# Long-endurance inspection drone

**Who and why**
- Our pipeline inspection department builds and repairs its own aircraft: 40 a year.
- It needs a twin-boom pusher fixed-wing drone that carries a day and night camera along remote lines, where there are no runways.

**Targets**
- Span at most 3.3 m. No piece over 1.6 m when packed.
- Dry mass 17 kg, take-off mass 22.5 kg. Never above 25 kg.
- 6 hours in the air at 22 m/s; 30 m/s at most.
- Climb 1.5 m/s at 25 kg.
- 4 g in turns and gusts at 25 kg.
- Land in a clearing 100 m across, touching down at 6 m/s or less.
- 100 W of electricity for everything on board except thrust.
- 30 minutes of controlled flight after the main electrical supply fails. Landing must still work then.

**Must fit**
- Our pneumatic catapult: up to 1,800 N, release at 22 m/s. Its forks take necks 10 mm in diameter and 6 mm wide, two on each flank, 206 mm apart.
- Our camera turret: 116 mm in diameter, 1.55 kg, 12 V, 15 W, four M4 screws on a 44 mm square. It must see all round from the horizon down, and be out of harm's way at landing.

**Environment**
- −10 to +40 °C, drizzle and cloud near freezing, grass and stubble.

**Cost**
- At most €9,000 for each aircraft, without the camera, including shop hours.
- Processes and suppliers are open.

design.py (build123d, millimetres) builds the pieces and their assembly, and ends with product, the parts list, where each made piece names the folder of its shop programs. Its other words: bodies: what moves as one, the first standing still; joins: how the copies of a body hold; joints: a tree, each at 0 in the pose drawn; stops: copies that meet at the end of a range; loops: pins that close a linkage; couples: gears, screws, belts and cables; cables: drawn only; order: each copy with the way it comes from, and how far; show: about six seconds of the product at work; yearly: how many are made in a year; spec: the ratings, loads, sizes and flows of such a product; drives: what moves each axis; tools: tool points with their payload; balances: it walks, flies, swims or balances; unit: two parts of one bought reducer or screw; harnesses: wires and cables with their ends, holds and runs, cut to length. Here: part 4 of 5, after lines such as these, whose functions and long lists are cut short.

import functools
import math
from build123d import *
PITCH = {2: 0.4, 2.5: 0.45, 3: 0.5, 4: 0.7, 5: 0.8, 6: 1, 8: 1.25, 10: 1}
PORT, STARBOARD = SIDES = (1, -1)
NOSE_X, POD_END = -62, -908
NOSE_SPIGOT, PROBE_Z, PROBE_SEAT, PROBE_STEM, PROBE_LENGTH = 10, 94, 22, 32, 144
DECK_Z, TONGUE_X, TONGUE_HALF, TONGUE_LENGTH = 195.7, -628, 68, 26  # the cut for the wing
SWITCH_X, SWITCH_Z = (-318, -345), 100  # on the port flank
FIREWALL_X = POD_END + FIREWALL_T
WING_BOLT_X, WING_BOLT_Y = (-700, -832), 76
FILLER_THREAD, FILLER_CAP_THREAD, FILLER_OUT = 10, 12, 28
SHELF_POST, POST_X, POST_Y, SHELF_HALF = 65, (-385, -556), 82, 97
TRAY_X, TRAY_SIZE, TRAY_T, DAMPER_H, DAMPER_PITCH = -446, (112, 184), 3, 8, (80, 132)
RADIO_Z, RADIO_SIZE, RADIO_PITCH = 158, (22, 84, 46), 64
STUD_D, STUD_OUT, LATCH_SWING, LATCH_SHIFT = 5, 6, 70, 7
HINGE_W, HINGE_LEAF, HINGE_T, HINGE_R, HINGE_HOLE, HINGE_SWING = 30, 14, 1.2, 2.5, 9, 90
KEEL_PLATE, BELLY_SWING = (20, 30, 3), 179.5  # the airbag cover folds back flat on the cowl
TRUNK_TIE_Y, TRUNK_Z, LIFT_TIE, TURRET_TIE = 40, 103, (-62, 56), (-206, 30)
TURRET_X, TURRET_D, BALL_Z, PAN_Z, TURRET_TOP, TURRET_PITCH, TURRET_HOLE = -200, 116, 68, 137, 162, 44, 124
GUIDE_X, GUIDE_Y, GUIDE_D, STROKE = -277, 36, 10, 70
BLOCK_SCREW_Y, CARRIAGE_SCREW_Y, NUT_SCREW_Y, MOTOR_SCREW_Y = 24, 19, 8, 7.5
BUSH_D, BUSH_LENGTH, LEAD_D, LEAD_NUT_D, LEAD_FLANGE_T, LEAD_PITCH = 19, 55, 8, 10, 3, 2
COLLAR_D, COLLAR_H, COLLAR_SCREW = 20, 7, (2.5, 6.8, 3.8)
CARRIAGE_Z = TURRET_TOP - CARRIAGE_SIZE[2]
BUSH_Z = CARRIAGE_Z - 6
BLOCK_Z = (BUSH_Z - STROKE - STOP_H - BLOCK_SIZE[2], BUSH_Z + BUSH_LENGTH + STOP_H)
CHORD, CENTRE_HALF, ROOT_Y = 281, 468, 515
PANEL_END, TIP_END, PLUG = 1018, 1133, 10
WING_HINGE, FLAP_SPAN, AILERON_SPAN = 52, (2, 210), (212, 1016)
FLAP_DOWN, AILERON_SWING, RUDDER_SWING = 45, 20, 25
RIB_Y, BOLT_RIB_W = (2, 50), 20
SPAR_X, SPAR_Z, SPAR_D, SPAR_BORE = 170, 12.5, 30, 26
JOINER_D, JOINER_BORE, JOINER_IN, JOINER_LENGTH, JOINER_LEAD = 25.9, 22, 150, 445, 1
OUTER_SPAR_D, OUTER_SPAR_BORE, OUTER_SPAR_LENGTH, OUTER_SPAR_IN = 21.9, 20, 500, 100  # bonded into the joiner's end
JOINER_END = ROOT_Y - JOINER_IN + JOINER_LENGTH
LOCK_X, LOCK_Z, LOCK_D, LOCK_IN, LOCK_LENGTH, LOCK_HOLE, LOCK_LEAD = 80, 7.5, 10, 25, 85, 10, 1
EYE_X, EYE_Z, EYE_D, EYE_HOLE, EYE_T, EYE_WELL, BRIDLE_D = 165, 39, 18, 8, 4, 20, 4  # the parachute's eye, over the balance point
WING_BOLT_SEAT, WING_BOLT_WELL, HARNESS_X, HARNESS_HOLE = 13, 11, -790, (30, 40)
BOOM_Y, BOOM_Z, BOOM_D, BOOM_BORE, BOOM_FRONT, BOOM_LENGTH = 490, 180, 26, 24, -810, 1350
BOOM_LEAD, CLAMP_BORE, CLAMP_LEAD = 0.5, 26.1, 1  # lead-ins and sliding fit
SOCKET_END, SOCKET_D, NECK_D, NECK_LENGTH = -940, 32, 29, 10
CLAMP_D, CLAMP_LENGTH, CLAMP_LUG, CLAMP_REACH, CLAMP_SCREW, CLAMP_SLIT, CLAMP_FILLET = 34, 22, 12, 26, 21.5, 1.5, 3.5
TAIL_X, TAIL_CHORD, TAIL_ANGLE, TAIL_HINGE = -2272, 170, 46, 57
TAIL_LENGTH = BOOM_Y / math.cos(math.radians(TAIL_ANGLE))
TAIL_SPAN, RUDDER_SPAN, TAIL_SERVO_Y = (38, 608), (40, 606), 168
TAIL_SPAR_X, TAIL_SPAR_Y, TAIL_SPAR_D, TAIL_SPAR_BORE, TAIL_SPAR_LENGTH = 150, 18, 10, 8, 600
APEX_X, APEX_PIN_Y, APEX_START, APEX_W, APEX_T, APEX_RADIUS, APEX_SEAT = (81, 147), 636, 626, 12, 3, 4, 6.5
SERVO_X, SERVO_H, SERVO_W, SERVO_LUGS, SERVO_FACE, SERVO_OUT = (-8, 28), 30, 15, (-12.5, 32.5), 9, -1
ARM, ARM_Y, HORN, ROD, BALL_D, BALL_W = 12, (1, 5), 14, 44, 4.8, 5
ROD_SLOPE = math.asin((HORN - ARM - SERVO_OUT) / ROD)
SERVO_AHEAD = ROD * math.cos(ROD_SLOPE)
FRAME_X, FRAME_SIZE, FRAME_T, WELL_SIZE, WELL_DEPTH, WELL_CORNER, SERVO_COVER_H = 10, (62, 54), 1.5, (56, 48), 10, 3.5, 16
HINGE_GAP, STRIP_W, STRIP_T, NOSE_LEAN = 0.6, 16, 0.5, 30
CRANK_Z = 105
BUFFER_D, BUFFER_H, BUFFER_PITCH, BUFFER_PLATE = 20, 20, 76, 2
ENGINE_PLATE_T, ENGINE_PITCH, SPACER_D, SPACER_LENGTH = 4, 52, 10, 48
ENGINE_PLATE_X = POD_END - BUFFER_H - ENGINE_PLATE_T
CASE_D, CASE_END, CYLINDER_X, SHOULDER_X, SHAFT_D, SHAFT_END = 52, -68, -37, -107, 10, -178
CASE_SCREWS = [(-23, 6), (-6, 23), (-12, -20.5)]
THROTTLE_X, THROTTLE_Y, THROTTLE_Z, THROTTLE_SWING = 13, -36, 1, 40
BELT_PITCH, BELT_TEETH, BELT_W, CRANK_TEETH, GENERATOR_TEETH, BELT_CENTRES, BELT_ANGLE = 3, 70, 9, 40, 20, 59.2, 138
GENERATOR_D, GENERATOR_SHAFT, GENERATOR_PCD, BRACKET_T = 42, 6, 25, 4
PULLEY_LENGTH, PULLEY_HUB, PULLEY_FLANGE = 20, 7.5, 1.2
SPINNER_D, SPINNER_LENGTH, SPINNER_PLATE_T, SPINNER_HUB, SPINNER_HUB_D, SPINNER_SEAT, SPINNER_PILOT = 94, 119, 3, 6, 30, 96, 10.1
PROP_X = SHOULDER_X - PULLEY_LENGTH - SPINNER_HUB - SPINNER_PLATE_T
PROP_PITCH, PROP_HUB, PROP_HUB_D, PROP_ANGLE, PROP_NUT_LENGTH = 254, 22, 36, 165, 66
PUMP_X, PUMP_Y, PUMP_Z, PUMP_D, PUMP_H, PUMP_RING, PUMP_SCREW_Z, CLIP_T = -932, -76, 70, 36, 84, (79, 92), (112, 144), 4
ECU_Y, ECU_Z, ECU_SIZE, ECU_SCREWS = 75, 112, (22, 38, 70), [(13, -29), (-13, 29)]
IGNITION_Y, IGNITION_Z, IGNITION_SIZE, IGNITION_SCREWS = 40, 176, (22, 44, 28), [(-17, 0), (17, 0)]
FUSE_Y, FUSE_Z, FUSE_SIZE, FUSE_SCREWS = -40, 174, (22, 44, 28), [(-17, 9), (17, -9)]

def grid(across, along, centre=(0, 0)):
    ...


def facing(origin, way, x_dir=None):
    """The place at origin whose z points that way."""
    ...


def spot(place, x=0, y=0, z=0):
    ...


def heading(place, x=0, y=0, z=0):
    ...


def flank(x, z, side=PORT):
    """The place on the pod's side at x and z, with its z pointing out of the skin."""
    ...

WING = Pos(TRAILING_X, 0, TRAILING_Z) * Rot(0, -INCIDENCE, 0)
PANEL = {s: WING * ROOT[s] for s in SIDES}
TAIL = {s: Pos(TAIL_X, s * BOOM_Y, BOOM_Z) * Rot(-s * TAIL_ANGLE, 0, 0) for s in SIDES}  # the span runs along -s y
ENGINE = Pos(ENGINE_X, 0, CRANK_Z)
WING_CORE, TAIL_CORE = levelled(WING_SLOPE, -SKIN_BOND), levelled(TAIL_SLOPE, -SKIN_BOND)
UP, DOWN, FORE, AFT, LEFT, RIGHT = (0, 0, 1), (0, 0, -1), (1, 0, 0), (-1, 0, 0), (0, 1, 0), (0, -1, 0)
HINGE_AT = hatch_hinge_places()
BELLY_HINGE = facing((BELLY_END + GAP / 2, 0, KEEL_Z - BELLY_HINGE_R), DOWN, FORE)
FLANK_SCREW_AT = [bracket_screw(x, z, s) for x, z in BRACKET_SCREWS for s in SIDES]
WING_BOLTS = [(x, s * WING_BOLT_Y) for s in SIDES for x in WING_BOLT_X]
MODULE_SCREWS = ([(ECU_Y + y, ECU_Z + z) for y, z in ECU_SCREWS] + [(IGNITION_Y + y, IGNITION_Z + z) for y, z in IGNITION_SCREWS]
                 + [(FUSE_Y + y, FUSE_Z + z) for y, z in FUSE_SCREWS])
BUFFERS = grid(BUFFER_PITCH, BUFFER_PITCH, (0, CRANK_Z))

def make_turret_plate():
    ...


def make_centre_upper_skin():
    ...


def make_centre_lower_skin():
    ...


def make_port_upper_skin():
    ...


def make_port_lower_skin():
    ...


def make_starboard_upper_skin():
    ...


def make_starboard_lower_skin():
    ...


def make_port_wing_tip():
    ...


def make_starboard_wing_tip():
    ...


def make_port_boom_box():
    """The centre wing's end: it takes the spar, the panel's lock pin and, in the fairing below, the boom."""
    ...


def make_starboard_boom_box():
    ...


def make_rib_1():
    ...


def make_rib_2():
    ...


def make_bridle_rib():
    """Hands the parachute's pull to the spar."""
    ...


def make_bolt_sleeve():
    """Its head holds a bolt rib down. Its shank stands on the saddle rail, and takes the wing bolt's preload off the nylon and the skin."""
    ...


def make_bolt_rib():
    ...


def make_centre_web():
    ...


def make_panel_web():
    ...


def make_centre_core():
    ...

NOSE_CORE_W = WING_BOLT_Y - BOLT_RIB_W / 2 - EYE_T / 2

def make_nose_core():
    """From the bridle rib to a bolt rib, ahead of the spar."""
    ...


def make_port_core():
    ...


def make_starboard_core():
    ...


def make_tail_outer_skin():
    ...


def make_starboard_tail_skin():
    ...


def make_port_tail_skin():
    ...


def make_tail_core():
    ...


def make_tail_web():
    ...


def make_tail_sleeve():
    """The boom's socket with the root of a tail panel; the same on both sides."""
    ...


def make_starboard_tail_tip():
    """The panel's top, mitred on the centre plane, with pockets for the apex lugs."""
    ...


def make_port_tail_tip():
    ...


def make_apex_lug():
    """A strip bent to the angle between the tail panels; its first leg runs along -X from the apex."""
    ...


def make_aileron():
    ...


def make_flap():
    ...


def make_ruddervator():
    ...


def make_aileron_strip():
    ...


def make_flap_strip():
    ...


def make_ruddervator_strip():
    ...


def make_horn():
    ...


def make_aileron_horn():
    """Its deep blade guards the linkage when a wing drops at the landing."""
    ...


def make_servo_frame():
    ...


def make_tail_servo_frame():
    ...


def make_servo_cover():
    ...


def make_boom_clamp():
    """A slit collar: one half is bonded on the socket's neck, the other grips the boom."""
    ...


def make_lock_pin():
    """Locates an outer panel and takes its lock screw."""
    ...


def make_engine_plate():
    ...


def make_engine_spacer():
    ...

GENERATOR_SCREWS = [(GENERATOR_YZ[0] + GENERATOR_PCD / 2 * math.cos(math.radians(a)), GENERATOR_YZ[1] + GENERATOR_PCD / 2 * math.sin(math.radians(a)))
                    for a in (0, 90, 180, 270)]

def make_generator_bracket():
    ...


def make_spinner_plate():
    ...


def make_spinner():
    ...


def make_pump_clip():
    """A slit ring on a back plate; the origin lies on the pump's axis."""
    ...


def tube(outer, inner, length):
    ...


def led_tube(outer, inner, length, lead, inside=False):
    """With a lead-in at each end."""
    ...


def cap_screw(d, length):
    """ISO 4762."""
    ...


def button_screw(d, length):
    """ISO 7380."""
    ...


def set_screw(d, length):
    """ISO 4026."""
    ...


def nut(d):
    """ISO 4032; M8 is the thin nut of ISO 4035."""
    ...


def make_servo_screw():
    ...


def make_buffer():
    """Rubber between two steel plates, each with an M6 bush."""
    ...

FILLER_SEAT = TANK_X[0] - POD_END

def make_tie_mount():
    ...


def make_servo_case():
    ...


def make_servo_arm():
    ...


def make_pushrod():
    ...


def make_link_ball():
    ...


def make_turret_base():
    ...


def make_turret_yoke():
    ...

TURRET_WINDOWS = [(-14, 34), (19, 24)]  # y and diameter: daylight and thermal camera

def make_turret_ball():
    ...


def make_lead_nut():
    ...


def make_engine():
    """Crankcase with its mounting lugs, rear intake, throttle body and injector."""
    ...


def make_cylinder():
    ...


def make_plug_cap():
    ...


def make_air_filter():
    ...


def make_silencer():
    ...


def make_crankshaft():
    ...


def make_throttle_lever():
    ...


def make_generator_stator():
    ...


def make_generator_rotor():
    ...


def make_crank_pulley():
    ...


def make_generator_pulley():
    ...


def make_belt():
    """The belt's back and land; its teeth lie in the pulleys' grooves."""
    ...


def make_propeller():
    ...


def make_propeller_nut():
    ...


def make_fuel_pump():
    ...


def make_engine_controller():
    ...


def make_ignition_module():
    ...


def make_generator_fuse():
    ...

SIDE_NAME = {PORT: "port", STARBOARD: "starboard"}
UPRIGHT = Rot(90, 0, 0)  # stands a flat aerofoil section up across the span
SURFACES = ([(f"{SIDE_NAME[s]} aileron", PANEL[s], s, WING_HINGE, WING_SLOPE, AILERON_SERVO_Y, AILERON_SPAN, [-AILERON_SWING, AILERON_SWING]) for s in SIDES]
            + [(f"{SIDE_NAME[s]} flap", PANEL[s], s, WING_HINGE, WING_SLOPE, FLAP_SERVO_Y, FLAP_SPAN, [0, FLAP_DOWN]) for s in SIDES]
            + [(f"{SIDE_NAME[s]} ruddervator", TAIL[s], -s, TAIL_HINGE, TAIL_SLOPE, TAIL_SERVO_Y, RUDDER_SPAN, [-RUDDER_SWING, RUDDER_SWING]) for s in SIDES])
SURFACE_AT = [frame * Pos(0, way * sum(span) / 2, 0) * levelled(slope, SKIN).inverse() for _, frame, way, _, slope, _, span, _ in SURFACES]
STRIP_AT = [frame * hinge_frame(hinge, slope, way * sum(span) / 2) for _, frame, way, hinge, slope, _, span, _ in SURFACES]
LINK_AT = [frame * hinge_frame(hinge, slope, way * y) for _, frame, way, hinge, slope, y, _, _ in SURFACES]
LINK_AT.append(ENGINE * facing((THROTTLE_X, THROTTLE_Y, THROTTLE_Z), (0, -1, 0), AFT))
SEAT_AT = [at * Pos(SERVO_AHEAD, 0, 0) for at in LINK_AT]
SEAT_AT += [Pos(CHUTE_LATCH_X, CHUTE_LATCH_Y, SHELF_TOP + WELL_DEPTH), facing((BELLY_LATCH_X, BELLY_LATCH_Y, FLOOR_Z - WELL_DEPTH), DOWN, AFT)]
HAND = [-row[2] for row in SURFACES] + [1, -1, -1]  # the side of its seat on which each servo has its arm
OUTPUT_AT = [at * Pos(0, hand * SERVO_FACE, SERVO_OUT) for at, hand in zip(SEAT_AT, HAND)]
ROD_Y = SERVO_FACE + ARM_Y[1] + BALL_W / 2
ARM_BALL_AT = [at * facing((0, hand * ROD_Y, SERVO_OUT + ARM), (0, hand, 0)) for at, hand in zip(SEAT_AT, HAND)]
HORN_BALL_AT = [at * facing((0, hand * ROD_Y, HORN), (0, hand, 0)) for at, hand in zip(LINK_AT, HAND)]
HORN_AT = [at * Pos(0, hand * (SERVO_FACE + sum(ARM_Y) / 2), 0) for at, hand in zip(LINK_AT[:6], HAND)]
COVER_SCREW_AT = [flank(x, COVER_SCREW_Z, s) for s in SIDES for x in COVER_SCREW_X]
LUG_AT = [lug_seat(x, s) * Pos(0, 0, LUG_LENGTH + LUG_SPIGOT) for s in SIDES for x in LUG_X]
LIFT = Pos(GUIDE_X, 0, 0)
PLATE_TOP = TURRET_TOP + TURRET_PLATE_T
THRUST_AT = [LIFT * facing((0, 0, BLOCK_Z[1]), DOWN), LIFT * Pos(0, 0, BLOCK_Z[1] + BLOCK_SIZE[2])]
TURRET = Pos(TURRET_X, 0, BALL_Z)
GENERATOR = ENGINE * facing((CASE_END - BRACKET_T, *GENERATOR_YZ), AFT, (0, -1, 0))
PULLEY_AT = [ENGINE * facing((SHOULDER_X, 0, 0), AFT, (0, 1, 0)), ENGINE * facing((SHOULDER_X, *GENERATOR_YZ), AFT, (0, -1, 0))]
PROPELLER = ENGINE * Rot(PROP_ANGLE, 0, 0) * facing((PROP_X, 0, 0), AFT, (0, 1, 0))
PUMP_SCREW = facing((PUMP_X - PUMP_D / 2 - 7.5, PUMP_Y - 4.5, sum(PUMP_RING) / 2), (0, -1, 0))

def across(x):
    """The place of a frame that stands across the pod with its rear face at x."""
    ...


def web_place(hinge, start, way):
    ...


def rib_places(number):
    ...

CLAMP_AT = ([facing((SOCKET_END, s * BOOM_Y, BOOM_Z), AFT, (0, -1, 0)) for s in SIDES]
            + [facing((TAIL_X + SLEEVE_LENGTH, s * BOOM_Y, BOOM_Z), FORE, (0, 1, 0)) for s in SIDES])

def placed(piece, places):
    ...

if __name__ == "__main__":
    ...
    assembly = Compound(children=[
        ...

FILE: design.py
        *placed(tube(BUSH_D, GUIDE_D + 0.02, BUSH_LENGTH), [LIFT * Pos(0, s * GUIDE_Y, BUSH_Z) for s in SIDES]),  # Ball bush
        LIFT * Pos(0, 0, TURRET_TOP) * make_turret_plate(),  # Turret plate-1
        *placed(cap_screw(4, 30), [LIFT * facing((0, s * CARRIAGE_SCREW_Y, CARRIAGE_Z), DOWN) for s in SIDES]),  # Carriage screw
        LIFT * Pos(0, 0, PLATE_TOP) * make_lead_nut(),  # Lead nut-1
        *placed(button_screw(3, 6), [LIFT * Pos(0, s * NUT_SCREW_Y, PLATE_TOP + LEAD_FLANGE_T) for s in SIDES]),  # Lead nut screw
        Pos(*TURRET_TIE, PLATE_TOP) * make_tie_mount(),  # Tie mount-1
        TURRET * make_turret_base(),  # Turret base-1
        TURRET * make_turret_yoke(),  # Turret yoke-1
        TURRET * make_turret_ball(),  # Turret ball-1
        TURRET * facing((44, TURRET_WINDOWS[0][0], 0), FORE) * tube(TURRET_WINDOWS[0][1], 0, 2),  # Daylight window-1
        TURRET * facing((44, TURRET_WINDOWS[1][0], 0), FORE) * tube(TURRET_WINDOWS[1][1], 0, 2),  # Thermal window-1
        *placed(cap_screw(4, 12), [Pos(x, y, PLATE_TOP) for x, y in grid(TURRET_PITCH, TURRET_PITCH, (TURRET_X, 0))]),  # Turret screw

        WING * make_centre_upper_skin(),  # Centre upper skin-1
        WING * make_centre_lower_skin(),  # Centre lower skin-1
        WING * facing((SPAR_X, -ROOT_Y, SPAR_Z), (0, 1, 0)) * led_tube(SPAR_D, SPAR_BORE, 2 * ROOT_Y, JOINER_LEAD, inside=True),  # Centre spar-1
        WING * web_place(WING_HINGE, PLUG - CENTRE_HALF, 1) * make_centre_web(),  # Centre web-1
        *placed(make_centre_core(), [WING * Pos(0, s * (WING_BOLT_Y + BOLT_RIB_W / 2 + CENTRE_HALF - PLUG) / 2, 0) * WING_CORE.inverse() for s in SIDES]),  # Centre core
        *placed(make_nose_core(), [WING * Pos(0, s * (EYE_T + NOSE_CORE_W) / 2 + NOSE_CORE_W / 2, 0) * UPRIGHT for s in SIDES]),  # Nose core
        WING * Pos(0, EYE_T / 2, 0) * UPRIGHT * make_bridle_rib(),  # Bridle rib-1
        *placed(make_bolt_rib(), [WING * Pos(0, s * WING_BOLT_Y, 0) for s in SIDES]),  # Bolt rib
        *placed(make_bolt_sleeve(), [Pos(x, y, DECK_Z) for x, y in WING_BOLTS]),  # Bolt sleeve
        *placed(tube(10, 5.3, 1), [Pos(x, y, DECK_Z + WING_BOLT_SEAT) for x, y in WING_BOLTS]),  # Wing washer
        *placed(cap_screw(5, 25), [Pos(x, y, DECK_Z + WING_BOLT_SEAT + 1) for x, y in WING_BOLTS]),  # Wing bolt
        WING * make_port_boom_box(),  # Port boom box-1
        WING * make_starboard_boom_box(),  # Starboard boom box-1
        PANEL[PORT] * make_port_upper_skin(),  # Port upper skin-1
        PANEL[PORT] * make_port_lower_skin(),  # Port lower skin-1
        PANEL[PORT] * make_port_wing_tip(),  # Port wing tip-1
        PANEL[STARBOARD] * make_starboard_upper_skin(),  # Starboard upper skin-1
        PANEL[STARBOARD] * make_starboard_lower_skin(),  # Starboard lower skin-1
        PANEL[STARBOARD] * make_starboard_wing_tip(),  # Starboard wing tip-1
        *placed(make_rib_1(), rib_places(1)),  # Rib 1
        *placed(make_rib_2(), rib_places(2)),  # Rib 2
        PANEL[PORT] * WING_CORE.inverse() * make_port_core(),  # Port core-1
        PANEL[STARBOARD] * WING_CORE.inverse() * make_starboard_core(),  # Starboard core-1
        *placed(make_panel_web(), [PANEL[s] * web_place(WING_HINGE, 0, s) for s in SIDES]),  # Panel web
        *placed(tube(OUTER_SPAR_D, OUTER_SPAR_BORE, OUTER_SPAR_LENGTH), [WING * facing((SPAR_X, s * (JOINER_END - OUTER_SPAR_IN), SPAR_Z), (0, s, 0)) for s in SIDES]),  # Outer spar
        *placed(led_tube(JOINER_D, JOINER_BORE, JOINER_LENGTH, JOINER_LEAD), [WING * facing((SPAR_X, s * (ROOT_Y - JOINER_IN), SPAR_Z), (0, s, 0)) for s in SIDES]),  # Joiner
        *placed(make_lock_pin(), [WING * facing((LOCK_X, s * (ROOT_Y - LOCK_IN + LOCK_LENGTH), LOCK_Z), (0, -s, 0), UP) for s in SIDES]),  # Lock pin
        *placed(button_screw(4, 12), [WING * Pos(LOCK_X, s * (ROOT_Y - LOCK_IN + LOCK_HOLE), LOCK_Z + 8) for s in SIDES]),  # Lock screw

        *placed(led_tube(BOOM_D, BOOM_BORE, BOOM_LENGTH, BOOM_LEAD), [facing((BOOM_FRONT, s * BOOM_Y, BOOM_Z), AFT) for s in SIDES]),  # Boom
        *placed(make_boom_clamp(), CLAMP_AT),  # Boom clamp
        *placed(cap_screw(3, 12), [at * facing((CLAMP_LUG / 2, -CLAMP_SCREW, (NECK_LENGTH + CLAMP_LENGTH) / 2), FORE) for at in CLAMP_AT]),  # Clamp screw
        *placed(make_tail_sleeve(), [TAIL[PORT] * Rot(180, 0, 0), TAIL[STARBOARD]]),  # Tail sleeve
        *placed(make_tail_outer_skin(), [TAIL[PORT] * Pos(0, -sum(TAIL_SPAN), 0), TAIL[STARBOARD]]),  # Tail outer skin
        TAIL[PORT] * make_port_tail_skin(),  # Port tail skin-1
        TAIL[STARBOARD] * make_starboard_tail_skin(),  # Starboard tail skin-1
        TAIL[PORT] * make_port_tail_tip(),  # Port tail tip-1
        TAIL[STARBOARD] * make_starboard_tail_tip(),  # Starboard tail tip-1
        *placed(make_tail_core(), [at * TAIL_CORE.inverse() for at in (TAIL[PORT] * Rot(180, 0, 0), TAIL[STARBOARD])]),  # Tail core
        *placed(make_tail_web(), [TAIL[s] * web_place(TAIL_HINGE, TAIL_SPAN[0], -s) for s in SIDES]),  # Tail web
        *placed(tube(TAIL_SPAR_D, TAIL_SPAR_BORE, TAIL_SPAR_LENGTH), [TAIL[s] * facing((TAIL_SPAR_X, -s * TAIL_SPAR_Y, 0), (0, -s, 0)) for s in SIDES]),  # Tail spar
        *placed(make_apex_lug(), [TAIL[STARBOARD] * facing((x, TAIL_LENGTH, 0), DOWN, (0, 1, 0)) for x in APEX_X]),  # Apex lug
        *placed(button_screw(3, 8), [TAIL[s] * Pos(x, -s * APEX_PIN_Y, APEX_SEAT) for s in SIDES for x in APEX_X]),  # Apex screw

        *placed(make_aileron(), SURFACE_AT[0:2]),  # Aileron
        *placed(make_flap(), SURFACE_AT[2:4]),  # Flap
        *placed(make_ruddervator(), SURFACE_AT[4:6]),  # Ruddervator
        *placed(make_aileron_strip(), STRIP_AT[0:2]),  # Aileron strip
        *placed(make_flap_strip(), STRIP_AT[2:4]),  # Flap strip
        *placed(make_ruddervator_strip(), STRIP_AT[4:6]),  # Ruddervator strip
        *placed(make_aileron_horn(), HORN_AT[:2]),  # Aileron horn
        *placed(make_horn(), HORN_AT[2:]),  # Horn
        *placed(make_servo_frame(), SEAT_AT[:4] + SEAT_AT[7:]),  # Servo frame
        *placed(make_tail_servo_frame(), SEAT_AT[4:6]),  # Tail servo frame
        *placed(make_servo_cover(), SEAT_AT[:6]),  # Servo cover
        *placed(make_servo_case(), [at * Rot(90 - 90 * hand, 0, 0) for at, hand in zip(OUTPUT_AT, HAND)]),  # Servo case
        *placed(make_servo_arm(), [at * Rot(0, 0, 90 - 90 * hand) for at, hand in zip(OUTPUT_AT, HAND)]),  # Servo arm
        *placed(make_servo_screw(), [SEAT_AT[k] * Pos(x, 0, SERVO_OUT + 1 + FRAME_T * (k < 6)) for k in (0, 1, 2, 3, 4, 5, 7, 8) for x in SERVO_LUGS]),  # Servo screw
        *placed(cap_screw(2, 8), [SEAT_AT[6] * Pos(x, 0, SERVO_OUT + 1) for x in SERVO_LUGS]),  # Throttle servo screw
        *placed(make_pushrod(), [at * Pos(0, hand * ROD_Y, SERVO_OUT + ARM) * Rot(0, math.degrees(ROD_SLOPE), 0) for at, hand in zip(SEAT_AT[:7], HAND)]),  # Pushrod
        *placed(make_link_ball(), ARM_BALL_AT[:7] + HORN_BALL_AT),  # Link ball
        *placed(make_link_ball(), ARM_BALL_AT[7:]),  # Latch ball
        *placed(cap_screw(2, 8), [at * Pos(0, 0, BALL_W / 2) for at in ARM_BALL_AT + HORN_BALL_AT[6:]]),  # Link screw
        *placed(cap_screw(2, 12), [at * Pos(0, 0, BALL_W / 2) for at in HORN_BALL_AT[:6]]),  # Horn screw
        *placed(nut(2), [at * Rot(180, 0, 0) * Pos(0, 0, BALL_W / 2 + ARM_Y[1] - ARM_Y[0]) for at in HORN_BALL_AT[:6]]),  # Horn nut

        *placed(make_buffer(), [facing((POD_END, y, z), AFT) for y, z in BUFFERS]),  # Buffer
        *placed(button_screw(6, 10), [facing((x, y, z), way) for x, way in ((FIREWALL_X, FORE), (ENGINE_PLATE_X, AFT)) for y, z in BUFFERS]),  # Buffer screw
        Pos(0, 0, CRANK_Z) * across(ENGINE_PLATE_X) * make_engine_plate(),  # Engine plate-1
        *placed(make_engine_spacer(), [ENGINE * facing((0, y, z), FORE) for y, z in grid(ENGINE_PITCH, ENGINE_PITCH)]),  # Engine spacer
        *placed(cap_screw(5, 60), [ENGINE * facing((SPACER_LENGTH + ENGINE_PLATE_T, y, z), FORE) for y, z in grid(ENGINE_PITCH, ENGINE_PITCH)]),  # Engine screw
        ENGINE * make_engine(),  # Engine-1
        ENGINE * make_cylinder(),  # Cylinder-1
        ENGINE * make_plug_cap(),  # Plug cap-1
        ENGINE * make_air_filter(),  # Air filter-1
        ENGINE * make_silencer(),  # Silencer-1
        ENGINE * make_crankshaft(),  # Crankshaft-1
        LINK_AT[6] * make_throttle_lever(),  # Throttle lever-1
        ENGINE * across(CASE_END - BRACKET_T) * make_generator_bracket(),  # Generator bracket-1
        *placed(button_screw(4, 10), [ENGINE * facing((CASE_END - BRACKET_T, y, z), AFT) for y, z in CASE_SCREWS]),  # Bracket screw
        GENERATOR * make_generator_stator(),  # Generator stator-1
        GENERATOR * make_generator_rotor(),  # Generator rotor-1
        *placed(button_screw(3, 10), [ENGINE * facing((CASE_END, y, z), FORE) for y, z in GENERATOR_SCREWS]),  # Generator screw
        PULLEY_AT[0] * make_crank_pulley(),  # Crank pulley-1
        PULLEY_AT[1] * make_generator_pulley(),  # Generator pulley-1
        *placed(set_screw(4, 6), [at * facing((d / 2 + 6, 0, PULLEY_HUB / 2), FORE) for at, d in zip(PULLEY_AT, (SHAFT_D, GENERATOR_SHAFT))]),  # Pulley set screw
        ENGINE * across(SHOULDER_X - (PULLEY_HUB + PULLEY_LENGTH) / 2) * Rot(0, 0, BELT_ANGLE) * make_belt(),  # Belt-1
        PROPELLER * Rot(180, 0, 0) * make_spinner_plate(),  # Spinner plate-1
        PROPELLER * make_propeller(),  # Propeller-1
        PROPELLER * Pos(0, 0, PROP_HUB) * make_propeller_nut(),  # Propeller nut-1
        PROPELLER * make_spinner(),  # Spinner-1
        PROPELLER * Pos(0, 0, SPINNER_SEAT) * cap_screw(4, 16),  # Spinner screw-1
        Pos(PUMP_X, PUMP_Y, PUMP_Z) * make_pump_clip(),  # Pump clip-1
        *placed(button_screw(3, 8), [facing((POD_END - CLIP_T, PUMP_Y, z), AFT) for z in PUMP_SCREW_Z]),  # Clip screw
        Pos(PUMP_X, PUMP_Y, PUMP_Z) * make_fuel_pump(),  # Fuel pump-1
        PUMP_SCREW * cap_screw(3, 12),  # Pump screw-1
        PUMP_SCREW * Rot(180, 0, 0) * Pos(0, 0, 9) * nut(3),  # Pump nut-1
        Pos(POD_END - ECU_SIZE[0] / 2, ECU_Y, ECU_Z) * make_engine_controller(),  # Engine controller-1
        Pos(POD_END - IGNITION_SIZE[0] / 2, IGNITION_Y, IGNITION_Z) * make_ignition_module(),  # Ignition module-1
        Pos(POD_END - FUSE_SIZE[0] / 2, FUSE_Y, FUSE_Z) * make_generator_fuse(),  # Generator fuse-1
        *placed(cap_screw(3, 25), [facing((POD_END - ECU_SIZE[0], y, z), AFT) for y, z in MODULE_SCREWS]),  # Module screw
    ])


# ================================================================ the list of pieces
WHITE, BLACK, DARK, ALLOY = "#f1f1ec paint", "black paint", "#1c1c1e paint", "aluminium"
AL = "aluminium 6061-T6"


def made(material, finish, *names, **more):
    return {name: {"folder": name.lower().replace(" ", "_"), "material": material, "finish": finish, **more} for name in names}


def unit(name, material, finish, grams, threads=(), **more):
    return {"bought": name, "material": material, "finish": finish, "grams": grams, **({"threads": list(threads)} if threads else {}), **more}


def standard(size, *names, finish="stainless steel"):
    return {name: {"bought": size, "finish": finish} for name in names}


def thread(d, start, end, male=False, pitch=None):
    return {"male": male, "d": d, "pitch": pitch or PITCH[d], "from": list(start), "to": list(end)}


def carbon_tube(outer, inner, length, ends="square"):
    grams = round(math.pi / 4 * (outer ** 2 - inner ** 2) * length * 0.00155)
    return unit(f"roll-wrapped carbon fibre tube {outer} x {inner} x {length}, ends {ends}", "carbon fibre", "#141517 plastic", grams)


SERVO = "digital wing servo 15 mm, 6 V 1.5 A, 1.2 N m, steel gears, sealed, with a three-pin socket"
PUSHROD = f"steel pushrod M2.5 with two M2 ball ends, {ROD} between centres"
SPRING_HINGE = "spring-opening hinge 30 x 28, stainless, with a stop at 90 degrees, 0.15 N m"
FOLDING_HINGE = "spring-opening hinge 40 x 52, stainless, folds flat, 0.8 N m shut and 0.3 N m open"
CAMERA = "gyro-stabilised day and night camera turret 116 mm, 12 V 15 W, with motors, encoders and slip ring"
LIFT_DRIVE = "gear motor 20 mm with Hall encoder, lead screw Tr8x2 and flanged nut, 12 V 5 W, 450 rpm, 0.08 N m"
TWO_STROKE = "fuel-injected two-stroke petrol motor 28 cc, 1.9 kW at 8500 rpm, with silencer, throttle body and Hall sensor"
OUTRUNNER = "brushless outrunner generator 42 mm, 400 KV, 100 W, shaft 6"
PROBE = "heated pitot-static probe 9 x 144, M8, 12 V 6 W, with thermostat and thermal fuse"
TOGGLE = "sealed toggle switch M6, on-off, 28 V 10 A with its two poles in parallel"

PIECES = {
    **made("PC", WHITE, "Lower shell", "Upper shell", "Front cover", "Airbag cover", "Centre upper skin", "Centre lower skin", "Port upper skin",
           "Port lower skin", "Starboard upper skin", "Starboard lower skin", "Tail outer skin", "Port tail skin", "Starboard tail skin"),
    **made("cedar", WHITE, "Aileron", "Flap", "Ruddervator"),
    **made("foam", "#9fc3dd plastic", "Centre core", "Nose core", "Port core", "Starboard core", "Tail core"),  # rigid and closed-cell
    **made("PA12", WHITE, "Nose cap", "Parachute hatch", "Cowl", "Port root fairing", "Starboard root fairing", "Port boom box", "Starboard boom box",
           "Port wing tip", "Starboard wing tip", "Tail sleeve", "Port tail tip", "Starboard tail tip", "Servo cover", "Spinner"),
    **made("PA12", "white plastic", "Port cover rim", "Starboard cover rim", "Airbag catch", "Bolt rib", "Servo frame", "Tail servo frame",
           "Port seam strap", "Starboard seam strap", "Frame bracket", "Floor bracket", "Latch guard"),
    **made("PA12", "black plastic", "Skid", "Horn", "Aileron horn", "Pump clip"),
    **made("PA12", "#d9822b paint", "Radome"),
    **made("plywood", "plywood", "Nose frame", "Lift frame", "Hatch frame", "Tank frame", "Tank pad", "Floor", "Shelf", "Centre web", "Rib 1", "Rib 2"),
    **made("plywood", "light grey paint", "Panel web", "Tail web"),
    **made("fabric", "#f1f1ec fabric", "Aileron strip", "Flap strip", "Ruddervator strip", flexible=True),
    **made(AL, "#161618 anodised", "Firewall", "Engine plate", "Engine spacer", "Generator bracket", "Boom clamp", "Spinner plate", "Catapult lug"),
    **made(AL, ALLOY, "Port longeron", "Starboard longeron", "Airbag ring", "Tray", "Lift block", "Carriage", "Turret plate", "Lock pin", "Hinge plate", "Bridle rib",
           "Port saddle rail", "Starboard saddle rail", "Bearing block", "Keel plate", "Hem strip", "Bolt sleeve"),
    **made("aluminium 5052-H32", ALLOY, "Apex lug"),
    **made("HDPE", "#e6dfc8 plastic", "Tank"),
    **made("FR4", "green", "Power board", "Flight board"),

    **standard("ISO7380 M2.5x6", "Hinge screw"),
    **standard("ISO7380 M3x6", "Lead nut screw"),
    **standard("ISO7380 M3x8", "Cowl screw", "Skin screw", "Floor screw", "Shelf screw", "Clip screw", "Belly screw", "Hem screw", "Header screw"),
    **standard("ISO7380 M3x8", "Apex screw", finish="#b5303a paint"),
    **standard("ISO7380 M3x10", "Board screw", "Radio screw", "Sensor screw", "Generator screw"),
    **standard("ISO7380 M4x8", "Cover screw"),
    **standard("ISO7380 M4x10", "Bracket screw"),
    **standard("ISO7380 M4x12", "Block screw", "Lock screw"),
    **standard("ISO7380 M4x16", "Rail screw"),
    **standard("ISO7380 M5x8", "Lanyard screw", finish="blackened steel"),
    **standard("ISO7380 M5x20", "Lug screw"),
    **standard("ISO7380 M6x10", "Buffer screw"),
    **standard("ISO4762 M2x8", "Link screw", "Throttle servo screw"),
    **standard("ISO4762 M2x12", "Horn screw"),
    **standard("ISO4762 M2.5x16", "Motor screw"),
    **standard("ISO4762 M2.5x8", "Collar screw"),
    **standard("ISO4762 M3x12", "Clamp screw", "Pump screw", "Firewall screw"),
    **standard("ISO4762 M3x25", "Module screw"),
    **standard("ISO4762 M3x40", "Blower screw"),
    **standard("ISO4762 M4x12", "Turret screw"),
    **standard("ISO4762 M4x16", "Spinner screw"),
    **standard("ISO4762 M4x30", "Carriage screw"),
    **standard("ISO4762 M5x25", "Wing bolt"),
    **standard("ISO7089 M5", "Wing washer"),
    **standard("ISO4762 M5x60", "Engine screw"),
    **standard("ISO4026 M4x6", "Rod set screw", "Pulley set screw"),
    **standard("TAPPING 2.2x9.5", "Servo screw"),
    **standard("TAPPING 2.9x9.5", "Flank screw", "Guard screw"),
    **standard("ISO4032 M2", "Horn nut"),
    **standard("ISO4032 M2.5", "Hinge nut"),
    **standard("ISO4032 M3", "Pump nut"),
    **standard("ISO4032 M5", "Lanyard nut"),
    **standard("ISO4035 M8", "Probe nut"),
    **standard("INSERT M4x6", "Cover insert", finish="brass"),

    "Centre spar": carbon_tube(SPAR_D, SPAR_BORE, 2 * ROOT_Y, "chamfered"),
    "Joiner": carbon_tube(JOINER_D, JOINER_BORE, JOINER_LENGTH, "chamfered"),
    "Outer spar": carbon_tube(OUTER_SPAR_D, OUTER_SPAR_BORE, OUTER_SPAR_LENGTH),
    "Tail spar": carbon_tube(TAIL_SPAR_D, TAIL_SPAR_BORE, TAIL_SPAR_LENGTH),
    "Boom": carbon_tube(BOOM_D, BOOM_BORE, BOOM_LENGTH, "chamfered"),
    "Servo case": unit(SERVO, "aluminium", DARK, 38),
    "Servo arm": unit(SERVO, "aluminium", DARK, 4, [thread(2, (0, ARM_Y[1], ARM), (0, ARM_Y[0], ARM))]),
    "Pushrod": unit(PUSHROD, "stainless steel", "blackened steel", 3),
    "Link ball": unit(PUSHROD, "brass", "brass", 0.4),
    "Latch ball": unit("link ball 4.8 for M2", "brass", "brass", 0.4),
    "Hinge base": unit(SPRING_HINGE, "stainless steel", "stainless steel", 8),
    "Hinge flap": unit(SPRING_HINGE, "stainless steel", "stainless steel", 5),
    "Belly hinge base": unit(FOLDING_HINGE, "stainless steel", "stainless steel", 22),
    "Belly hinge flap": unit(FOLDING_HINGE, "stainless steel", "stainless steel", 15),
    "Belly bumper": unit("self-adhesive bumper 20 x 4", "TPU", "white plastic", 1.3),
    "Tee nut": unit("tee nut M3 x 4, steel", "mild steel", "zinc steel", 0.6, [thread(3, (0, 0, -3.8), (0, 0, 0.8))]),
    "Shelf post": unit(f"hexagon standoff M3 x {SHELF_POST}, tapped both ends", "aluminium", ALLOY, 5,
                       [thread(3, (0, 0, 0), (0, 0, 10)), thread(3, (0, 0, SHELF_POST), (0, 0, SHELF_POST - 10))]),
    "Tray damper": unit("rubber buffer mount 10 x 8 M3, stud and tapped hole", "steel with bonded elastomer", "black rubber", 2,
                        [thread(3, (0, 0, 0), (0, 0, 5)), thread(3, (0, 0, DAMPER_H), (0, 0, DAMPER_H + 4), male=True)]),
    "Buffer": unit("rubber buffer mount 20 x 20 M6, two tapped holes, chloroprene", "steel with bonded elastomer", "black rubber", 17,
                   [thread(6, (0, 0, 0), (0, 0, 7)), thread(6, (0, 0, BUFFER_H), (0, 0, BUFFER_H - 7))]),
    "Board spacer": unit("spacer sleeve 6 x 3.2 x 5, nylon", "PA6", "white plastic", 0.1),
    "Lift stop": unit("spacer sleeve 18 x 10.2 x 2, nylon", "PA6", "white plastic", 0.4),
    "Guide rod": unit("hardened and ground shaft 10 h6 x 149", "hardened shaft steel", "chrome", 92),
    "Ball bush": unit("long linear ball bush LM10LUU, 10 x 19 x 55", "bearing steel", "steel", 62),
    "Thrust bearing": unit("flanged ball bearing F688, 8 x 16 x 5", "bearing steel", "steel", 4),
    "Thrust collar": unit("clamping collar 8 x 20 x 7, slit, with a 10 mm nose", "aluminium", ALLOY, 4,
                          [thread(2.5, (-0.5, *COLLAR_SCREW[1:]), (-6, *COLLAR_SCREW[1:]))]),
    "Grommet": unit("rubber grommet for a 25 mm hole, 25 x 20, 4 mm panel", "rubber NBR", "black rubber", 2),
    "Tank bushing": unit("fuel tank bushing for a 12 mm hole and an 8 mm stem", "rubber FKM", "black rubber", 1.4),
    "Tank fitting": unit("push-in tank fitting, beaded 8 mm stem, two 4 mm barbs", "brass", "brass", 10),
    "Fuel pickup": unit("felt clunk 10 x 26 on FKM hose 6x4, 70 long", "rubber FKM", "black rubber", 13, flexible=True),
    "Vent riser": unit("preformed PA12 fuel tube 6x4, 290 long", "PA12", "black plastic", 5, flexible=True),
    "Vent valve": unit("push-in rollover vent elbow, beaded 8 mm stem, two 4 mm barbs: open both ways until it is turned over", "acetal (POM)", "black plastic", 8),
    "Header tank": unit("air-trap header tank 40 ml with a felt pickup at its centre, two 4 mm barbs", "acetal (POM)", "black plastic", 32),
    "Tie mount": unit("adhesive cable tie mount 13 x 13", "PA6", "black plastic", 0.3),
    "Filler coupling": unit("self-sealing fuelling coupling, M10x1 panel thread, beaded 8 mm stem, FKM seals", "aluminium", ALLOY, 12,
                            [thread(FILLER_THREAD, (0, 0, FILLER_SEAT), (0, 0, 5), male=True),
                             thread(FILLER_CAP_THREAD, (0, 0, FILLER_OUT - 10), (0, 0, FILLER_OUT), male=True, pitch=1)]),
    "Filler cap": unit("screw cap M12x1 with FKM seal and tether", "aluminium", ALLOY, 3,
                       [thread(FILLER_CAP_THREAD, (0, 0, FILLER_OUT - 8), (0, 0, FILLER_OUT), pitch=1)]),
    "Tank strap": unit("hook-and-loop strap 25 x 700", "fabric", "black fabric", 14, flexible=True),
    "Battery strap": unit("hook-and-loop strap 25 x 400", "fabric", "black fabric", 8, flexible=True),
    "Parachute": unit("recovery parachute for 25 kg at 5 m/s, packed in its deployment bag, with bridle", "fabric", "#d8541e fabric", 1400),
    "Pilot chute": unit("spring-loaded pilot chute 750, with its line; the spring is 280 long, and gives 30 N when packed to 22", "fabric", "#d8541e fabric", 85),
    "Airbag": unit("landing airbag 60 l, coated nylon, with inlet flap and burst vents, folded", "fabric", "grey fabric", 550),
    "Blower": unit("high-pressure fan 40 x 28, 12 V 15 W", "PBT", "black plastic", 55),
    "Blower guard": unit("moulded finger guard 40 x 40 x 4", "PA6", "black plastic", 3),
    "Battery": unit("lithium iron phosphate battery 4S2P 26650, 13.2 V 5 Ah, with protection, balancer and thermistor", "cells", "#2456a6 plastic", 650),
    "Radio": unit("digital control and video radio, 12 V 12 W, with two stub aerials", "aluminium", "dark grey paint", 210,
                  [thread(3, (-RADIO_SIZE[0] / 2, s * RADIO_PITCH / 2, 0), (7 - RADIO_SIZE[0] / 2, s * RADIO_PITCH / 2, 0)) for s in SIDES]),
    "Air data sensor": unit("air data sensor, static and differential pressure, 5 V 0.1 W", "aluminium", "black plastic", 18,
                            [thread(3, (0, s * 14, 0), (7, s * 14, 0)) for s in SIDES]),
    "Satellite receiver": unit("satellite receiver with patch aerial and compass, 5 V 0.3 W", "ABS", "black plastic", 22),
    "Probe": unit(PROBE, "carbon fibre", "#141517 plastic", 35, [thread(8, (0, 0, -12), (0, 0, -PROBE_STEM), male=True)]),
    "Probe tip": unit(PROBE, "stainless steel", "stainless steel", 7),
    "Switch": unit(TOGGLE, "brass", "chrome", 6, [thread(6, (0, 0, -1), (0, 0, 5), male=True, pitch=0.75)]),
    "Switch nut": unit("panel nut M6x0.75", "brass", "chrome", 0.4, [thread(6, (0, 0, 0), (0, 0, 1.6), pitch=0.75)]),
    "Turret base": unit(CAMERA, "aluminium", DARK, 380, [thread(4, (x, y, TURRET_TOP - BALL_Z), (x, y, TURRET_TOP - BALL_Z - 9)) for x, y in grid(TURRET_PITCH, TURRET_PITCH)]),
    "Turret yoke": unit(CAMERA, "aluminium", DARK, 400),
    "Turret ball": unit(CAMERA, "aluminium", "#b9bab4 paint", 760),
    "Daylight window": unit(CAMERA, "glass", "#10161f plastic", 5),
    "Thermal window": unit(CAMERA, "glass", "#3a2f4a plastic", 5),
    "Lift motor": unit(LIFT_DRIVE, "steel", "steel", 48, [thread(2.5, (0, s * MOTOR_SCREW_Y, 0), (0, s * MOTOR_SCREW_Y, -7)) for s in SIDES]),
    "Lead screw": unit(LIFT_DRIVE, "stainless steel", "stainless steel", 40),
    "Lead nut": unit(LIFT_DRIVE, "brass", "brass", 12),
    "Engine": unit(TWO_STROKE, "aluminium", DARK, 640,
                   [thread(5, (0, y, z), (-8, y, z)) for y, z in grid(ENGINE_PITCH, ENGINE_PITCH)]
                   + [thread(4, (CASE_END, y, z), (CASE_END + 8, y, z)) for y, z in CASE_SCREWS]
                   + [thread(2, *[(THROTTLE_X - SERVO_AHEAD - x, THROTTLE_Y - SERVO_OUT + 1 + deep, THROTTLE_Z) for deep in (0, 7)]) for x in SERVO_LUGS]),
    "Cylinder": unit(TWO_STROKE, "aluminium", DARK, 330),
    "Plug cap": unit(TWO_STROKE, "stainless steel", "stainless steel", 35),
    "Air filter": unit(TWO_STROKE, "aluminium", "dark grey paint", 15),
    "Silencer": unit(TWO_STROKE, "aluminium", DARK, 280),
    "Crankshaft": unit(TWO_STROKE, "steel", "steel", 95, [thread(SHAFT_D, (PROP_X - PROP_HUB + 3, 0, 0), (SHAFT_END, 0, 0), male=True)]),
    "Throttle lever": unit(TWO_STROKE, "brass", "brass", 8, [thread(2, (0, SERVO_FACE + ARM_Y[1], HORN), (0, SERVO_FACE + ARM_Y[0], HORN))]),
    "Generator stator": unit(OUTRUNNER, "aluminium", DARK, 105,
                             [thread(3, *[(x * GENERATOR_PCD / 2, y * GENERATOR_PCD / 2, z) for z in (0, 7)]) for x, y in ((1, 0), (0, 1), (-1, 0), (0, -1))]),
    "Generator rotor": unit(OUTRUNNER, "steel", "#6f9cc4 paint", 80),
    "Crank pulley": unit("timing pulley HTD 3M, 40 teeth, 9 mm belt, bore 10, M4 set screw", "aluminium", DARK, 42,
                         [thread(4, (13, 0, PULLEY_HUB / 2), (SHAFT_D / 2, 0, PULLEY_HUB / 2))]),
    "Generator pulley": unit("timing pulley HTD 3M, 20 teeth, 9 mm belt, bore 6, M4 set screw", "aluminium", "brass", 13,
                             [thread(4, (9, 0, PULLEY_HUB / 2), (GENERATOR_SHAFT / 2, 0, PULLEY_HUB / 2))]),
    "Belt": unit(f"timing belt round-tooth 3 mm, 9 wide, endless, {BELT_PITCH * BELT_TEETH} long, {BELT_TEETH} teeth", "rubber", "black rubber", 4, flexible=True),
    "Propeller": unit("carbon pusher propeller 16 x 10, two blades, bore 10", "carbon fibre", "#2a2a28 plastic", 85),
    "Propeller nut": unit("spinner adapter nut M10x1 with flange and M4 stem", "aluminium", ALLOY, 24,
                          [thread(SHAFT_D, (0, 0, 0), (0, 0, 23)), thread(4, (0, 0, PROP_NUT_LENGTH), (0, 0, PROP_NUT_LENGTH - 12))]),
    "Fuel pump": unit("fuel pump with filter and 3 bar regulator, 12 V 8 W", "aluminium", "#9a969c paint", 170),
    "Engine controller": unit("injection controller, potted, 12 V 6 W", "aluminium", DARK, 110),
    "Ignition module": unit("capacitor-discharge ignition module, screened, 12 V 6 W", "aluminium", DARK, 95),
    "Generator fuse": unit("sealed fuse box with three blade fuses 7.5 A 58 V, and two MR30 sockets", "PA6", "black plastic", 35),
}


# ================================================================ how it holds together
def some(name, *numbers):
    return [f"{name}-{n}" for n in numbers]


def every(name, count):
    return some(name, *range(1, count + 1))


def one(*names):
    return [f"{name}-1" for name in names]


def joined(how, host, others):
    return [[other, host, how] for other in others]


SURFACE_COPY = [f"{kind}-{n}" for kind in ("Aileron", "Flap", "Ruddervator") for n in (1, 2)]
STRIP_COPY = [copy.replace("-", " strip-") for copy in SURFACE_COPY]
FRAME_COPY = every("Servo frame", 4) + every("Tail servo frame", 2)
HORN_COPY = every("Aileron horn", 2) + every("Horn", 4)
IN_BOTH_SHELLS = one("Nose cap", "Lift frame", "Hatch frame", "Tank frame", "Port longeron", "Starboard longeron", "Port seam strap", "Starboard seam strap")
RAILS, BRACKETS = one("Port saddle rail", "Starboard saddle rail"), every("Frame bracket", 2) + every("Floor bracket", 2)

JOINS = [
    *joined("glue", "Lower shell-1", one("Upper shell", "Nose frame", "Skid", "Keel plate") + IN_BOTH_SHELLS + BRACKETS),
    *joined("glue", "Upper shell-1", one("Port cover rim", "Starboard cover rim", "Port root fairing", "Starboard root fairing") + every("Hinge plate", 2)
            + IN_BOTH_SHELLS + RAILS),
    *joined("glue", "Floor-1", one("Lower shell", "Lift frame", "Hatch frame", "Tank frame") + ["Servo frame-6"] + BRACKETS + every("Tee nut", 6)),
    *joined("glue", "Tank frame-1", one("Port longeron", "Starboard longeron") + RAILS),
    *joined("glue", "Front cover-1", one("Radome", "Satellite receiver")),
    *joined("glue", "Airbag cover-1", one("Airbag catch") + ["Keel plate-2"] + every("Belly bumper", 2)),
    *joined("glue", "Firewall-1", one("Tank pad")),
    *joined("glue", "Shelf-1", ["Servo frame-5"]),
    *joined("press", "Port cover rim-1", some("Cover insert", 1, 2)),  # knurled, and melted in
    *joined("press", "Starboard cover rim-1", some("Cover insert", 3, 4)),
    *joined("snap", "Tank-1", every("Tank bushing", 3)),
    *[[fitting, f"Tank bushing-{n}", "press"] for n, fitting in enumerate(one("Tank fitting", "Vent valve", "Filler coupling"), 1)],
    *joined("press", "Tank fitting-1", one("Fuel pickup")),  # hoses are stretched over barbs
    *joined("press", "Vent valve-1", one("Vent riser")),
    *joined("glue", "Carriage-1", every("Ball bush", 2)),  # retaining compound
    *joined("glue", "Turret plate-1", one("Tie mount")),
    *joined("glue", "Lift block-1", some("Lift stop", 1, 2)),
    *joined("glue", "Bearing block-1", some("Lift stop", 3, 4) + every("Thrust bearing", 2)),
    *joined("clamp", "Lead screw-1", every("Thrust collar", 2)),
    *joined("tie", "Tank-1", every("Tank strap", 2)),
    *joined("tie", "Battery-1", one("Battery strap")),
    *joined("tie", "Floor-1", every("Tank strap", 2) + one("Battery strap")),
    *joined("rests", "Shelf-1", one("Parachute")),  # also tied to its bridle
    *joined("rests", "Parachute-1", one("Pilot chute")),  # its line is tied to the bag, and to nothing else
    *joined("clamp", "Fuel pump-1", one("Pump clip")),
    *[[f"Boom clamp-{n}", neck, "glue"] for n, neck in enumerate(one("Port boom box", "Starboard boom box") + every("Tail sleeve", 2), 1)],
    *joined("clamp", "Boom-1", some("Boom clamp", 1, 3)),
    *joined("clamp", "Boom-2", some("Boom clamp", 2, 4)),
    *joined("glue", "Centre lower skin-1", one("Centre upper skin")),
    *joined("glue", "Bolt rib-1", some("Bolt sleeve", 1, 2)),
    *joined("glue", "Bolt rib-2", some("Bolt sleeve", 3, 4)),
]
for host in one("Centre upper skin", "Centre lower skin", "Centre spar"):
    JOINS += joined("glue", host, every("Centre core", 2) + every("Bolt rib", 2) + one("Bridle rib", "Port boom box", "Starboard boom box"))
for host in one("Centre upper skin", "Centre lower skin"):
    JOINS += joined("glue", host, every("Nose core", 2) + one("Centre web"))
for n, side in enumerate(("Port", "Starboard"), 1):
    ribs, foam = [f"Rib {k}-{n}" for k in (1, 2)], f"{side} core-1"
    for host in one(f"{side} upper skin", f"{side} lower skin"):
        JOINS += joined("glue", host, ribs + [foam, f"Panel web-{n}", f"{side} wing tip-1"])
    JOINS += joined("glue", f"{side} lower skin-1", [f"{side} upper skin-1", f"Aileron strip-{n}", f"Flap strip-{n}", *some("Servo frame", n, n + 2)])
    JOINS += joined("glue", f"Joiner-{n}", ribs + [foam, f"Outer spar-{n}"]) + joined("glue", f"Outer spar-{n}", [foam]) + joined("glue", f"Lock pin-{n}", ribs)
    for host in (f"Tail outer skin-{n}", f"{side} tail skin-1", f"Tail spar-{n}"):
        JOINS += joined("glue", host, [f"Tail core-{n}", f"Tail sleeve-{n}", f"{side} tail tip-1"])
    JOINS += joined("glue", f"{side} tail skin-1", [f"Tail outer skin-{n}", f"Tail web-{n}", f"Ruddervator strip-{n}", f"Tail servo frame-{n}"])
    JOINS += joined("glue", f"Tail outer skin-{n}", [f"Tail web-{n}"])
for copy, hinge_strip, horn in zip(SURFACE_COPY, STRIP_COPY, HORN_COPY):
    JOINS += joined("glue", copy, [hinge_strip, horn])


# ================================================================ how it moves
def hinge(name, on, at, axis, **more):
    return {"name": name, "type": "hinge", "on": on, "moves": name, "at": list(at), "axis": list(axis), **more}


BODIES = {
    "airframe": [],
    "propeller": one("Crankshaft", "Crank pulley", "Pulley set screw", "Spinner plate", "Propeller", "Propeller nut", "Spinner", "Spinner screw"),
    "generator": one("Generator rotor", "Generator pulley") + ["Pulley set screw-2"],
    "turret lift": one("Carriage", "Turret plate", "Tie mount", "Lead nut", "Turret base") + every("Ball bush", 2) + every("Carriage screw", 2)
    + every("Lead nut screw", 2) + every("Turret screw", 4),
    "lift screw": one("Lead screw") + every("Thrust collar", 2) + every("Collar screw", 2),
    "camera pan": one("Turret yoke"),
    "camera tilt": one("Turret ball", "Daylight window", "Thermal window"),
    "parachute latch": ["Servo arm-8", "Latch ball-1", "Link screw-8"],
    "airbag latch": ["Servo arm-9", "Latch ball-2", "Link screw-9"],
    "parachute hatch": one("Parachute hatch", "Lanyard screw", "Lanyard nut") + every("Hinge flap", 2) + some("Hinge screw", 5, 6, 7, 8) + every("Hinge nut", 4),
    "airbag cover": one("Airbag cover", "Airbag catch", "Belly hinge flap") + ["Keel plate-2"] + some("Belly screw", 5, 6, 7, 8) + every("Belly bumper", 2),
}
# Recovery: the engine is cut, the hatch is freed, the pilot chute jumps out and draws the bag; the airbag cover is freed only under the open canopy
JOINTS = [  # turret and airbag cover move only in the air; springs inside the bought hinges hold both covers open
    hinge("propeller", "airframe", PROPELLER.position, AFT),
    hinge("generator", "airframe", GENERATOR.position, AFT),
    {"name": "turret lift", "type": "slide", "on": "airframe", "moves": "turret lift", "at": [GUIDE_X, GUIDE_Y, CARRIAGE_Z], "axis": DOWN, "range": [0, STROKE], "lifted": True},
    hinge("lift screw", "airframe", (GUIDE_X, 0, BLOCK_Z[0]), UP),
    hinge("camera pan", "turret lift", (TURRET_X, 0, PAN_Z), UP),
    hinge("camera tilt", "camera pan", TURRET.position, (0, 1, 0), range=[0, 90]),
    hinge("parachute latch", "airframe", OUTPUT_AT[7].position, heading(SEAT_AT[7], y=1), range=[0, LATCH_SWING]),
    hinge("airbag latch", "airframe", OUTPUT_AT[8].position, heading(SEAT_AT[8], y=1), range=[0, LATCH_SWING]),
    hinge("parachute hatch", "airframe", HINGE_AT[0].position, heading(HINGE_AT[0], y=-1), range=[0, HINGE_SWING],
          after={"parachute latch": LATCH_SWING}, holds_by=["Latch ball-1", "Parachute hatch-1"]),
    hinge("airbag cover", "airframe", BELLY_HINGE.position, heading(BELLY_HINGE, y=-1), range=[0, BELLY_SWING],
          after={"airbag latch": LATCH_SWING}, holds_by=["Latch ball-2", "Airbag catch-1"], lifted=True),
]
DRIVES = [
    {"joint": "propeller", "by": one("Engine", "Crankshaft"), "rated": 2.1, "peak": 2.2, "speed": 51000},
    {"joint": "turret lift", "by": one("Lift motor", "Lead screw"), "rated": 60, "peak": 150, "speed": 15},
    {"joint": "camera pan", "by": one("Turret base", "Turret yoke"), "rated": 0.1, "peak": 0.3, "speed": 120},
    {"joint": "camera tilt", "by": one("Turret yoke", "Turret ball"), "rated": 0.1, "peak": 0.3, "speed": 120},
    {"joint": "parachute latch", "by": ["Servo case-8", "Servo arm-8"], "rated": 0.6, "peak": 1.2, "speed": 400},
    {"joint": "airbag latch", "by": ["Servo case-9", "Servo arm-9"], "rated": 0.6, "peak": 1.2, "speed": 400},
]
LOOPS = []
for k, (name, travel) in enumerate([(row[0], row[-1]) for row in SURFACES] + [("throttle", [-THROTTLE_SWING, THROTTLE_SWING])]):
    n, axis = k + 1, heading(LINK_AT[k], y=1)
    if name == "throttle":
        BODIES[name] = ["Throttle lever-1", "Link ball-14", "Link screw-10"]
        JOINTS.append(hinge(name, "airframe", LINK_AT[k].position, axis, range=travel))
    else:
        BODIES[name] = [SURFACE_COPY[k], HORN_COPY[k], f"Link ball-{n + 7}", f"Horn screw-{n}", f"Horn nut-{n}"]
        JOINTS.append(hinge(name, "airframe", spot(LINK_AT[k], z=STRIP_T / 2), axis, range=travel, flexes=STRIP_COPY[k]))
    BODIES[f"{name} servo"] = [f"Servo arm-{n}", f"Link ball-{n}", f"Link screw-{n}"]
    BODIES[f"{name} rod"] = [f"Pushrod-{n}"]
    JOINTS += [hinge(f"{name} servo", "airframe", OUTPUT_AT[k].position, axis), hinge(f"{name} rod", f"{name} servo", ARM_BALL_AT[k].position, axis)]
    LOOPS.append({"between": [f"{name} rod", name], "at": list(HORN_BALL_AT[k].position), "axis": list(axis)})
    DRIVES.append({"joint": name, "by": [f"Servo case-{n}", f"Servo arm-{n}"], "rated": 0.65, "peak": 1.3, "speed": 350})


def controls(roll, pitch, yaw, flaps):
    return {"port aileron": roll, "starboard aileron": -roll, "port ruddervator": pitch + yaw, "starboard ruddervator": pitch - yaw,
            "port flap": flaps, "starboard flap": flaps}


SHOW = [
    {"move": {"propeller": 720, "throttle": 40, "turret lift": STROKE, **controls(20, -20, 5, 0)}, "seconds": 1.5, "steady": True},
    {"move": {"propeller": 1440, "camera pan": -150, "camera tilt": 60, **controls(-20, 20, 5, 0)}, "seconds": 1.5, "steady": True},
    {"move": {"propeller": 1980, "throttle": -40, "turret lift": 0, "camera pan": 0, "camera tilt": 0, **controls(0, 0, 0, FLAP_DOWN)}, "seconds": 1.5, "steady": True},
    {"move": {"parachute latch": LATCH_SWING, "airbag latch": LATCH_SWING}, "seconds": 0.3},
    {"move": {"parachute hatch": HINGE_SWING}, "seconds": 1},
]


# ================================================================ order of assembly
def put(copies, way=None, travel=None, **more):
    step = {"put": [copies] if isinstance(copies, str) else copies, **more}
    return {**step, "from": list(way), "travel": travel or 30} if way else step


def aside(name, steps_aside, way, travel):
    """Builds a group beside the aircraft, then brings it in."""
    return [{"group": name, "steps": steps_aside}, put(f"@{name}", way, travel)]


def linkage_steps(k):
    n, out, side = k + 1, heading(LINK_AT[k], z=1), heading(ARM_BALL_AT[k], z=1)
    return [
        put(FRAME_COPY[k], out), put(STRIP_COPY[k], out), put(SURFACE_COPY[k], heading(LINK_AT[k], x=-1), 70), put(HORN_COPY[k], out),
        put([f"Servo case-{n}", f"Servo arm-{n}"], out), put([f"Pushrod-{n}", *some("Link ball", n, n + 7)], out),
        put([f"Link screw-{n}", f"Horn screw-{n}"], side, 15), put(f"Horn nut-{n}", -side, 6),
        put(f"Servo cover-{n}", out), put(some("Servo screw", 2 * n - 1, 2 * n), out),
    ]


def latch_steps(n):
    out, side = heading(SEAT_AT[n + 6], z=1), heading(ARM_BALL_AT[n + 6], z=1)
    servo = [put([f"Servo case-{n + 7}", f"Servo arm-{n + 7}"]), put(f"Latch ball-{n}", side, 10), put(f"Link screw-{n + 7}", side, 12)]
    return [put(f"Servo frame-{n + 4}", out), *aside(f"latch {n}", servo, out, 30), put(some("Servo screw", 2 * n + 11, 2 * n + 12), out)]


def panel_steps(n, s):
    side, up, span = SIDE_NAME[s].title(), heading(PANEL[s], z=1), (0, s, 0)
    spar = [put(f"Joiner-{n}"), put(f"Rib 1-{n}", span, 310), put(f"Rib 2-{n}", span, 260), put(f"Lock pin-{n}", (0, -s, 0), 70), put(f"Outer spar-{n}", span, 110)]
    return [put(f"{side} lower skin-1"), put(f"Panel web-{n}", up), *aside(f"{SIDE_NAME[s]} spar", spar, up, 60), put(f"{side} wing tip-1", up),
            *linkage_steps(n - 1), *linkage_steps(n + 1), put(f"{side} core-1", heading(PANEL[s] * WING_CORE.inverse(), z=1), 60), put(f"{side} upper skin-1", up, 60)]


def tail_steps(n, s):
    side, out, span = SIDE_NAME[s].title(), heading(TAIL[s], z=1), heading(TAIL[s], y=-s)
    return [put(f"Tail sleeve-{n}"), put(f"Tail spar-{n}", span, 40), put(f"Tail core-{n}", span, 580),
            put(f"{side} tail tip-1", span), put(f"{side} tail skin-1", -out), put(f"Tail web-{n}", out),
            *linkage_steps(n + 3), put(f"Tail outer skin-{n}", out), put(f"Boom clamp-{n + 2}", FORE)]


HATCH_OUT = {n: heading(HINGE_AT[n - 1], z=1) for n in (1, 2)}
ORDER = [
    put("Lower shell-1"), put("Skid-1", DOWN), put("Keel plate-1", UP, 80), put(every("Floor bracket", 2), UP, 80),
    put(one("Port seam strap", "Starboard seam strap"), UP),
    *aside("nose", [put("Nose cap-1"), put(one("Probe", "Probe tip"), FORE, 40), put("Probe nut-1", AFT, 60)], UP, 100),
    *aside("air data", [put("Nose frame-1"), put("Air data sensor-1", FORE), put(every("Sensor screw", 2), AFT)], UP, 100),
    *aside("floor", [put("Floor-1"), put(every("Shelf post", 4), UP), put(every("Tee nut", 6), UP, 10),
                     *aside("tray", [put("Tray-1"), put(every("Tray damper", 4), DOWN)], UP, 90),
                     put(every("Floor screw", 8), DOWN), *latch_steps(2)], UP, 220),
    *aside("lift", [
        put("Lift block-1"), put(one("Lift motor", "Lead screw"), DOWN, 170), put(every("Motor screw", 2), UP), put(every("Guide rod", 2), UP),
        put(some("Lift stop", 1, 2), UP, 150),
        *aside("carriage", [put("Carriage-1"), put(every("Ball bush", 2), UP, 40), put("Turret plate-1", UP), put(every("Carriage screw", 2), DOWN, 35),
                            put("Lead nut-1", UP), put(every("Lead nut screw", 2), UP)], UP, 90),
        put(some("Lift stop", 3, 4), UP), put("Thrust collar-1", UP), put("Collar screw-1", heading(THRUST_AT[0], x=1), 15),
        *aside("bearing block", [put("Bearing block-1"), put("Thrust bearing-1", DOWN), put("Thrust bearing-2", UP)], UP, 30), put("Thrust collar-2", UP),
        put("Collar screw-2", heading(THRUST_AT[1], x=1), 15),
        put(some("Rod set screw", 1, 2), LEFT, 10), put(some("Rod set screw", 3, 4), RIGHT, 10),
        put("Lift frame-1", AFT), put(every("Block screw", 4), AFT)], UP, 180),
    put("Hatch frame-1", UP, 180), put("Frame bracket-1", path=[[0, -3.5, 0], [0, 0, 90]]), put("Frame bracket-2", path=[[0, 3.5, 0], [0, 0, 90]]),
    *aside("cradle", [put("Tank frame-1"), put(one("Port longeron", "Port saddle rail"), LEFT), put(one("Starboard longeron", "Starboard saddle rail"), RIGHT)], UP, 190),
    # Pickup and riser go on their fittings outside, and through the ports ahead of the bushings
    *aside("tank", [put("Tank-1"), put(every("Tank bushing", 3), AFT), put("Tank fitting-1", AFT), put("Fuel pickup-1", in_place="threaded")], AFT, 340),
    put(every("Tank strap", 2), in_place="tied"),
    *aside("firewall", [put("Firewall-1"), put("Grommet-1", AFT, 10), put(every("Buffer", 4), AFT), put(every("Buffer screw", 4), FORE),
                        put("Tank pad-1", FORE), put("Pump clip-1", AFT), put(every("Clip screw", 2), AFT)], AFT, 40),
    put(every("Firewall screw", 4) + every("Rail screw", 2), AFT, 20),
    put(one("Vent valve", "Filler coupling"), AFT), put("Vent riser-1", in_place="threaded"),
    *aside("deck", [
        put("Upper shell-1"),
        put("Port cover rim-1", RIGHT, 20), put("Starboard cover rim-1", LEFT, 20),
        *[put(f"Cover insert-{n}", heading(at, z=-1), 12) for n, at in enumerate(COVER_SCREW_AT, 1)],
        put("Port root fairing-1", LEFT), put("Starboard root fairing-1", RIGHT), *[put(f"Hinge plate-{n}", -out, 10) for n, out in HATCH_OUT.items()],
        *[put(f"{name}-{n}", heading(flank(x, SWITCH_Z), z=way), 20) for n, x in enumerate(SWITCH_X, 1) for name, way in (("Switch", -1), ("Switch nut", 1))]], UP, 170),
    put(every("Skin screw", 10)[:5], LEFT), put(every("Skin screw", 10)[5:], RIGHT),
    *[put(f"Flank screw-{n}", heading(at, z=1)) for n, at in enumerate(FLANK_SCREW_AT, 1)],
    *[put(f"{name}-{n}", heading(at, z=1)) for n, at in enumerate(LUG_AT, 1) for name in ("Catapult lug", "Lug screw")],
    put("Battery-1", UP, 190), put("Battery strap-1", in_place="tied"), put("Radio-1", UP, 100), put(every("Radio screw", 2), AFT),
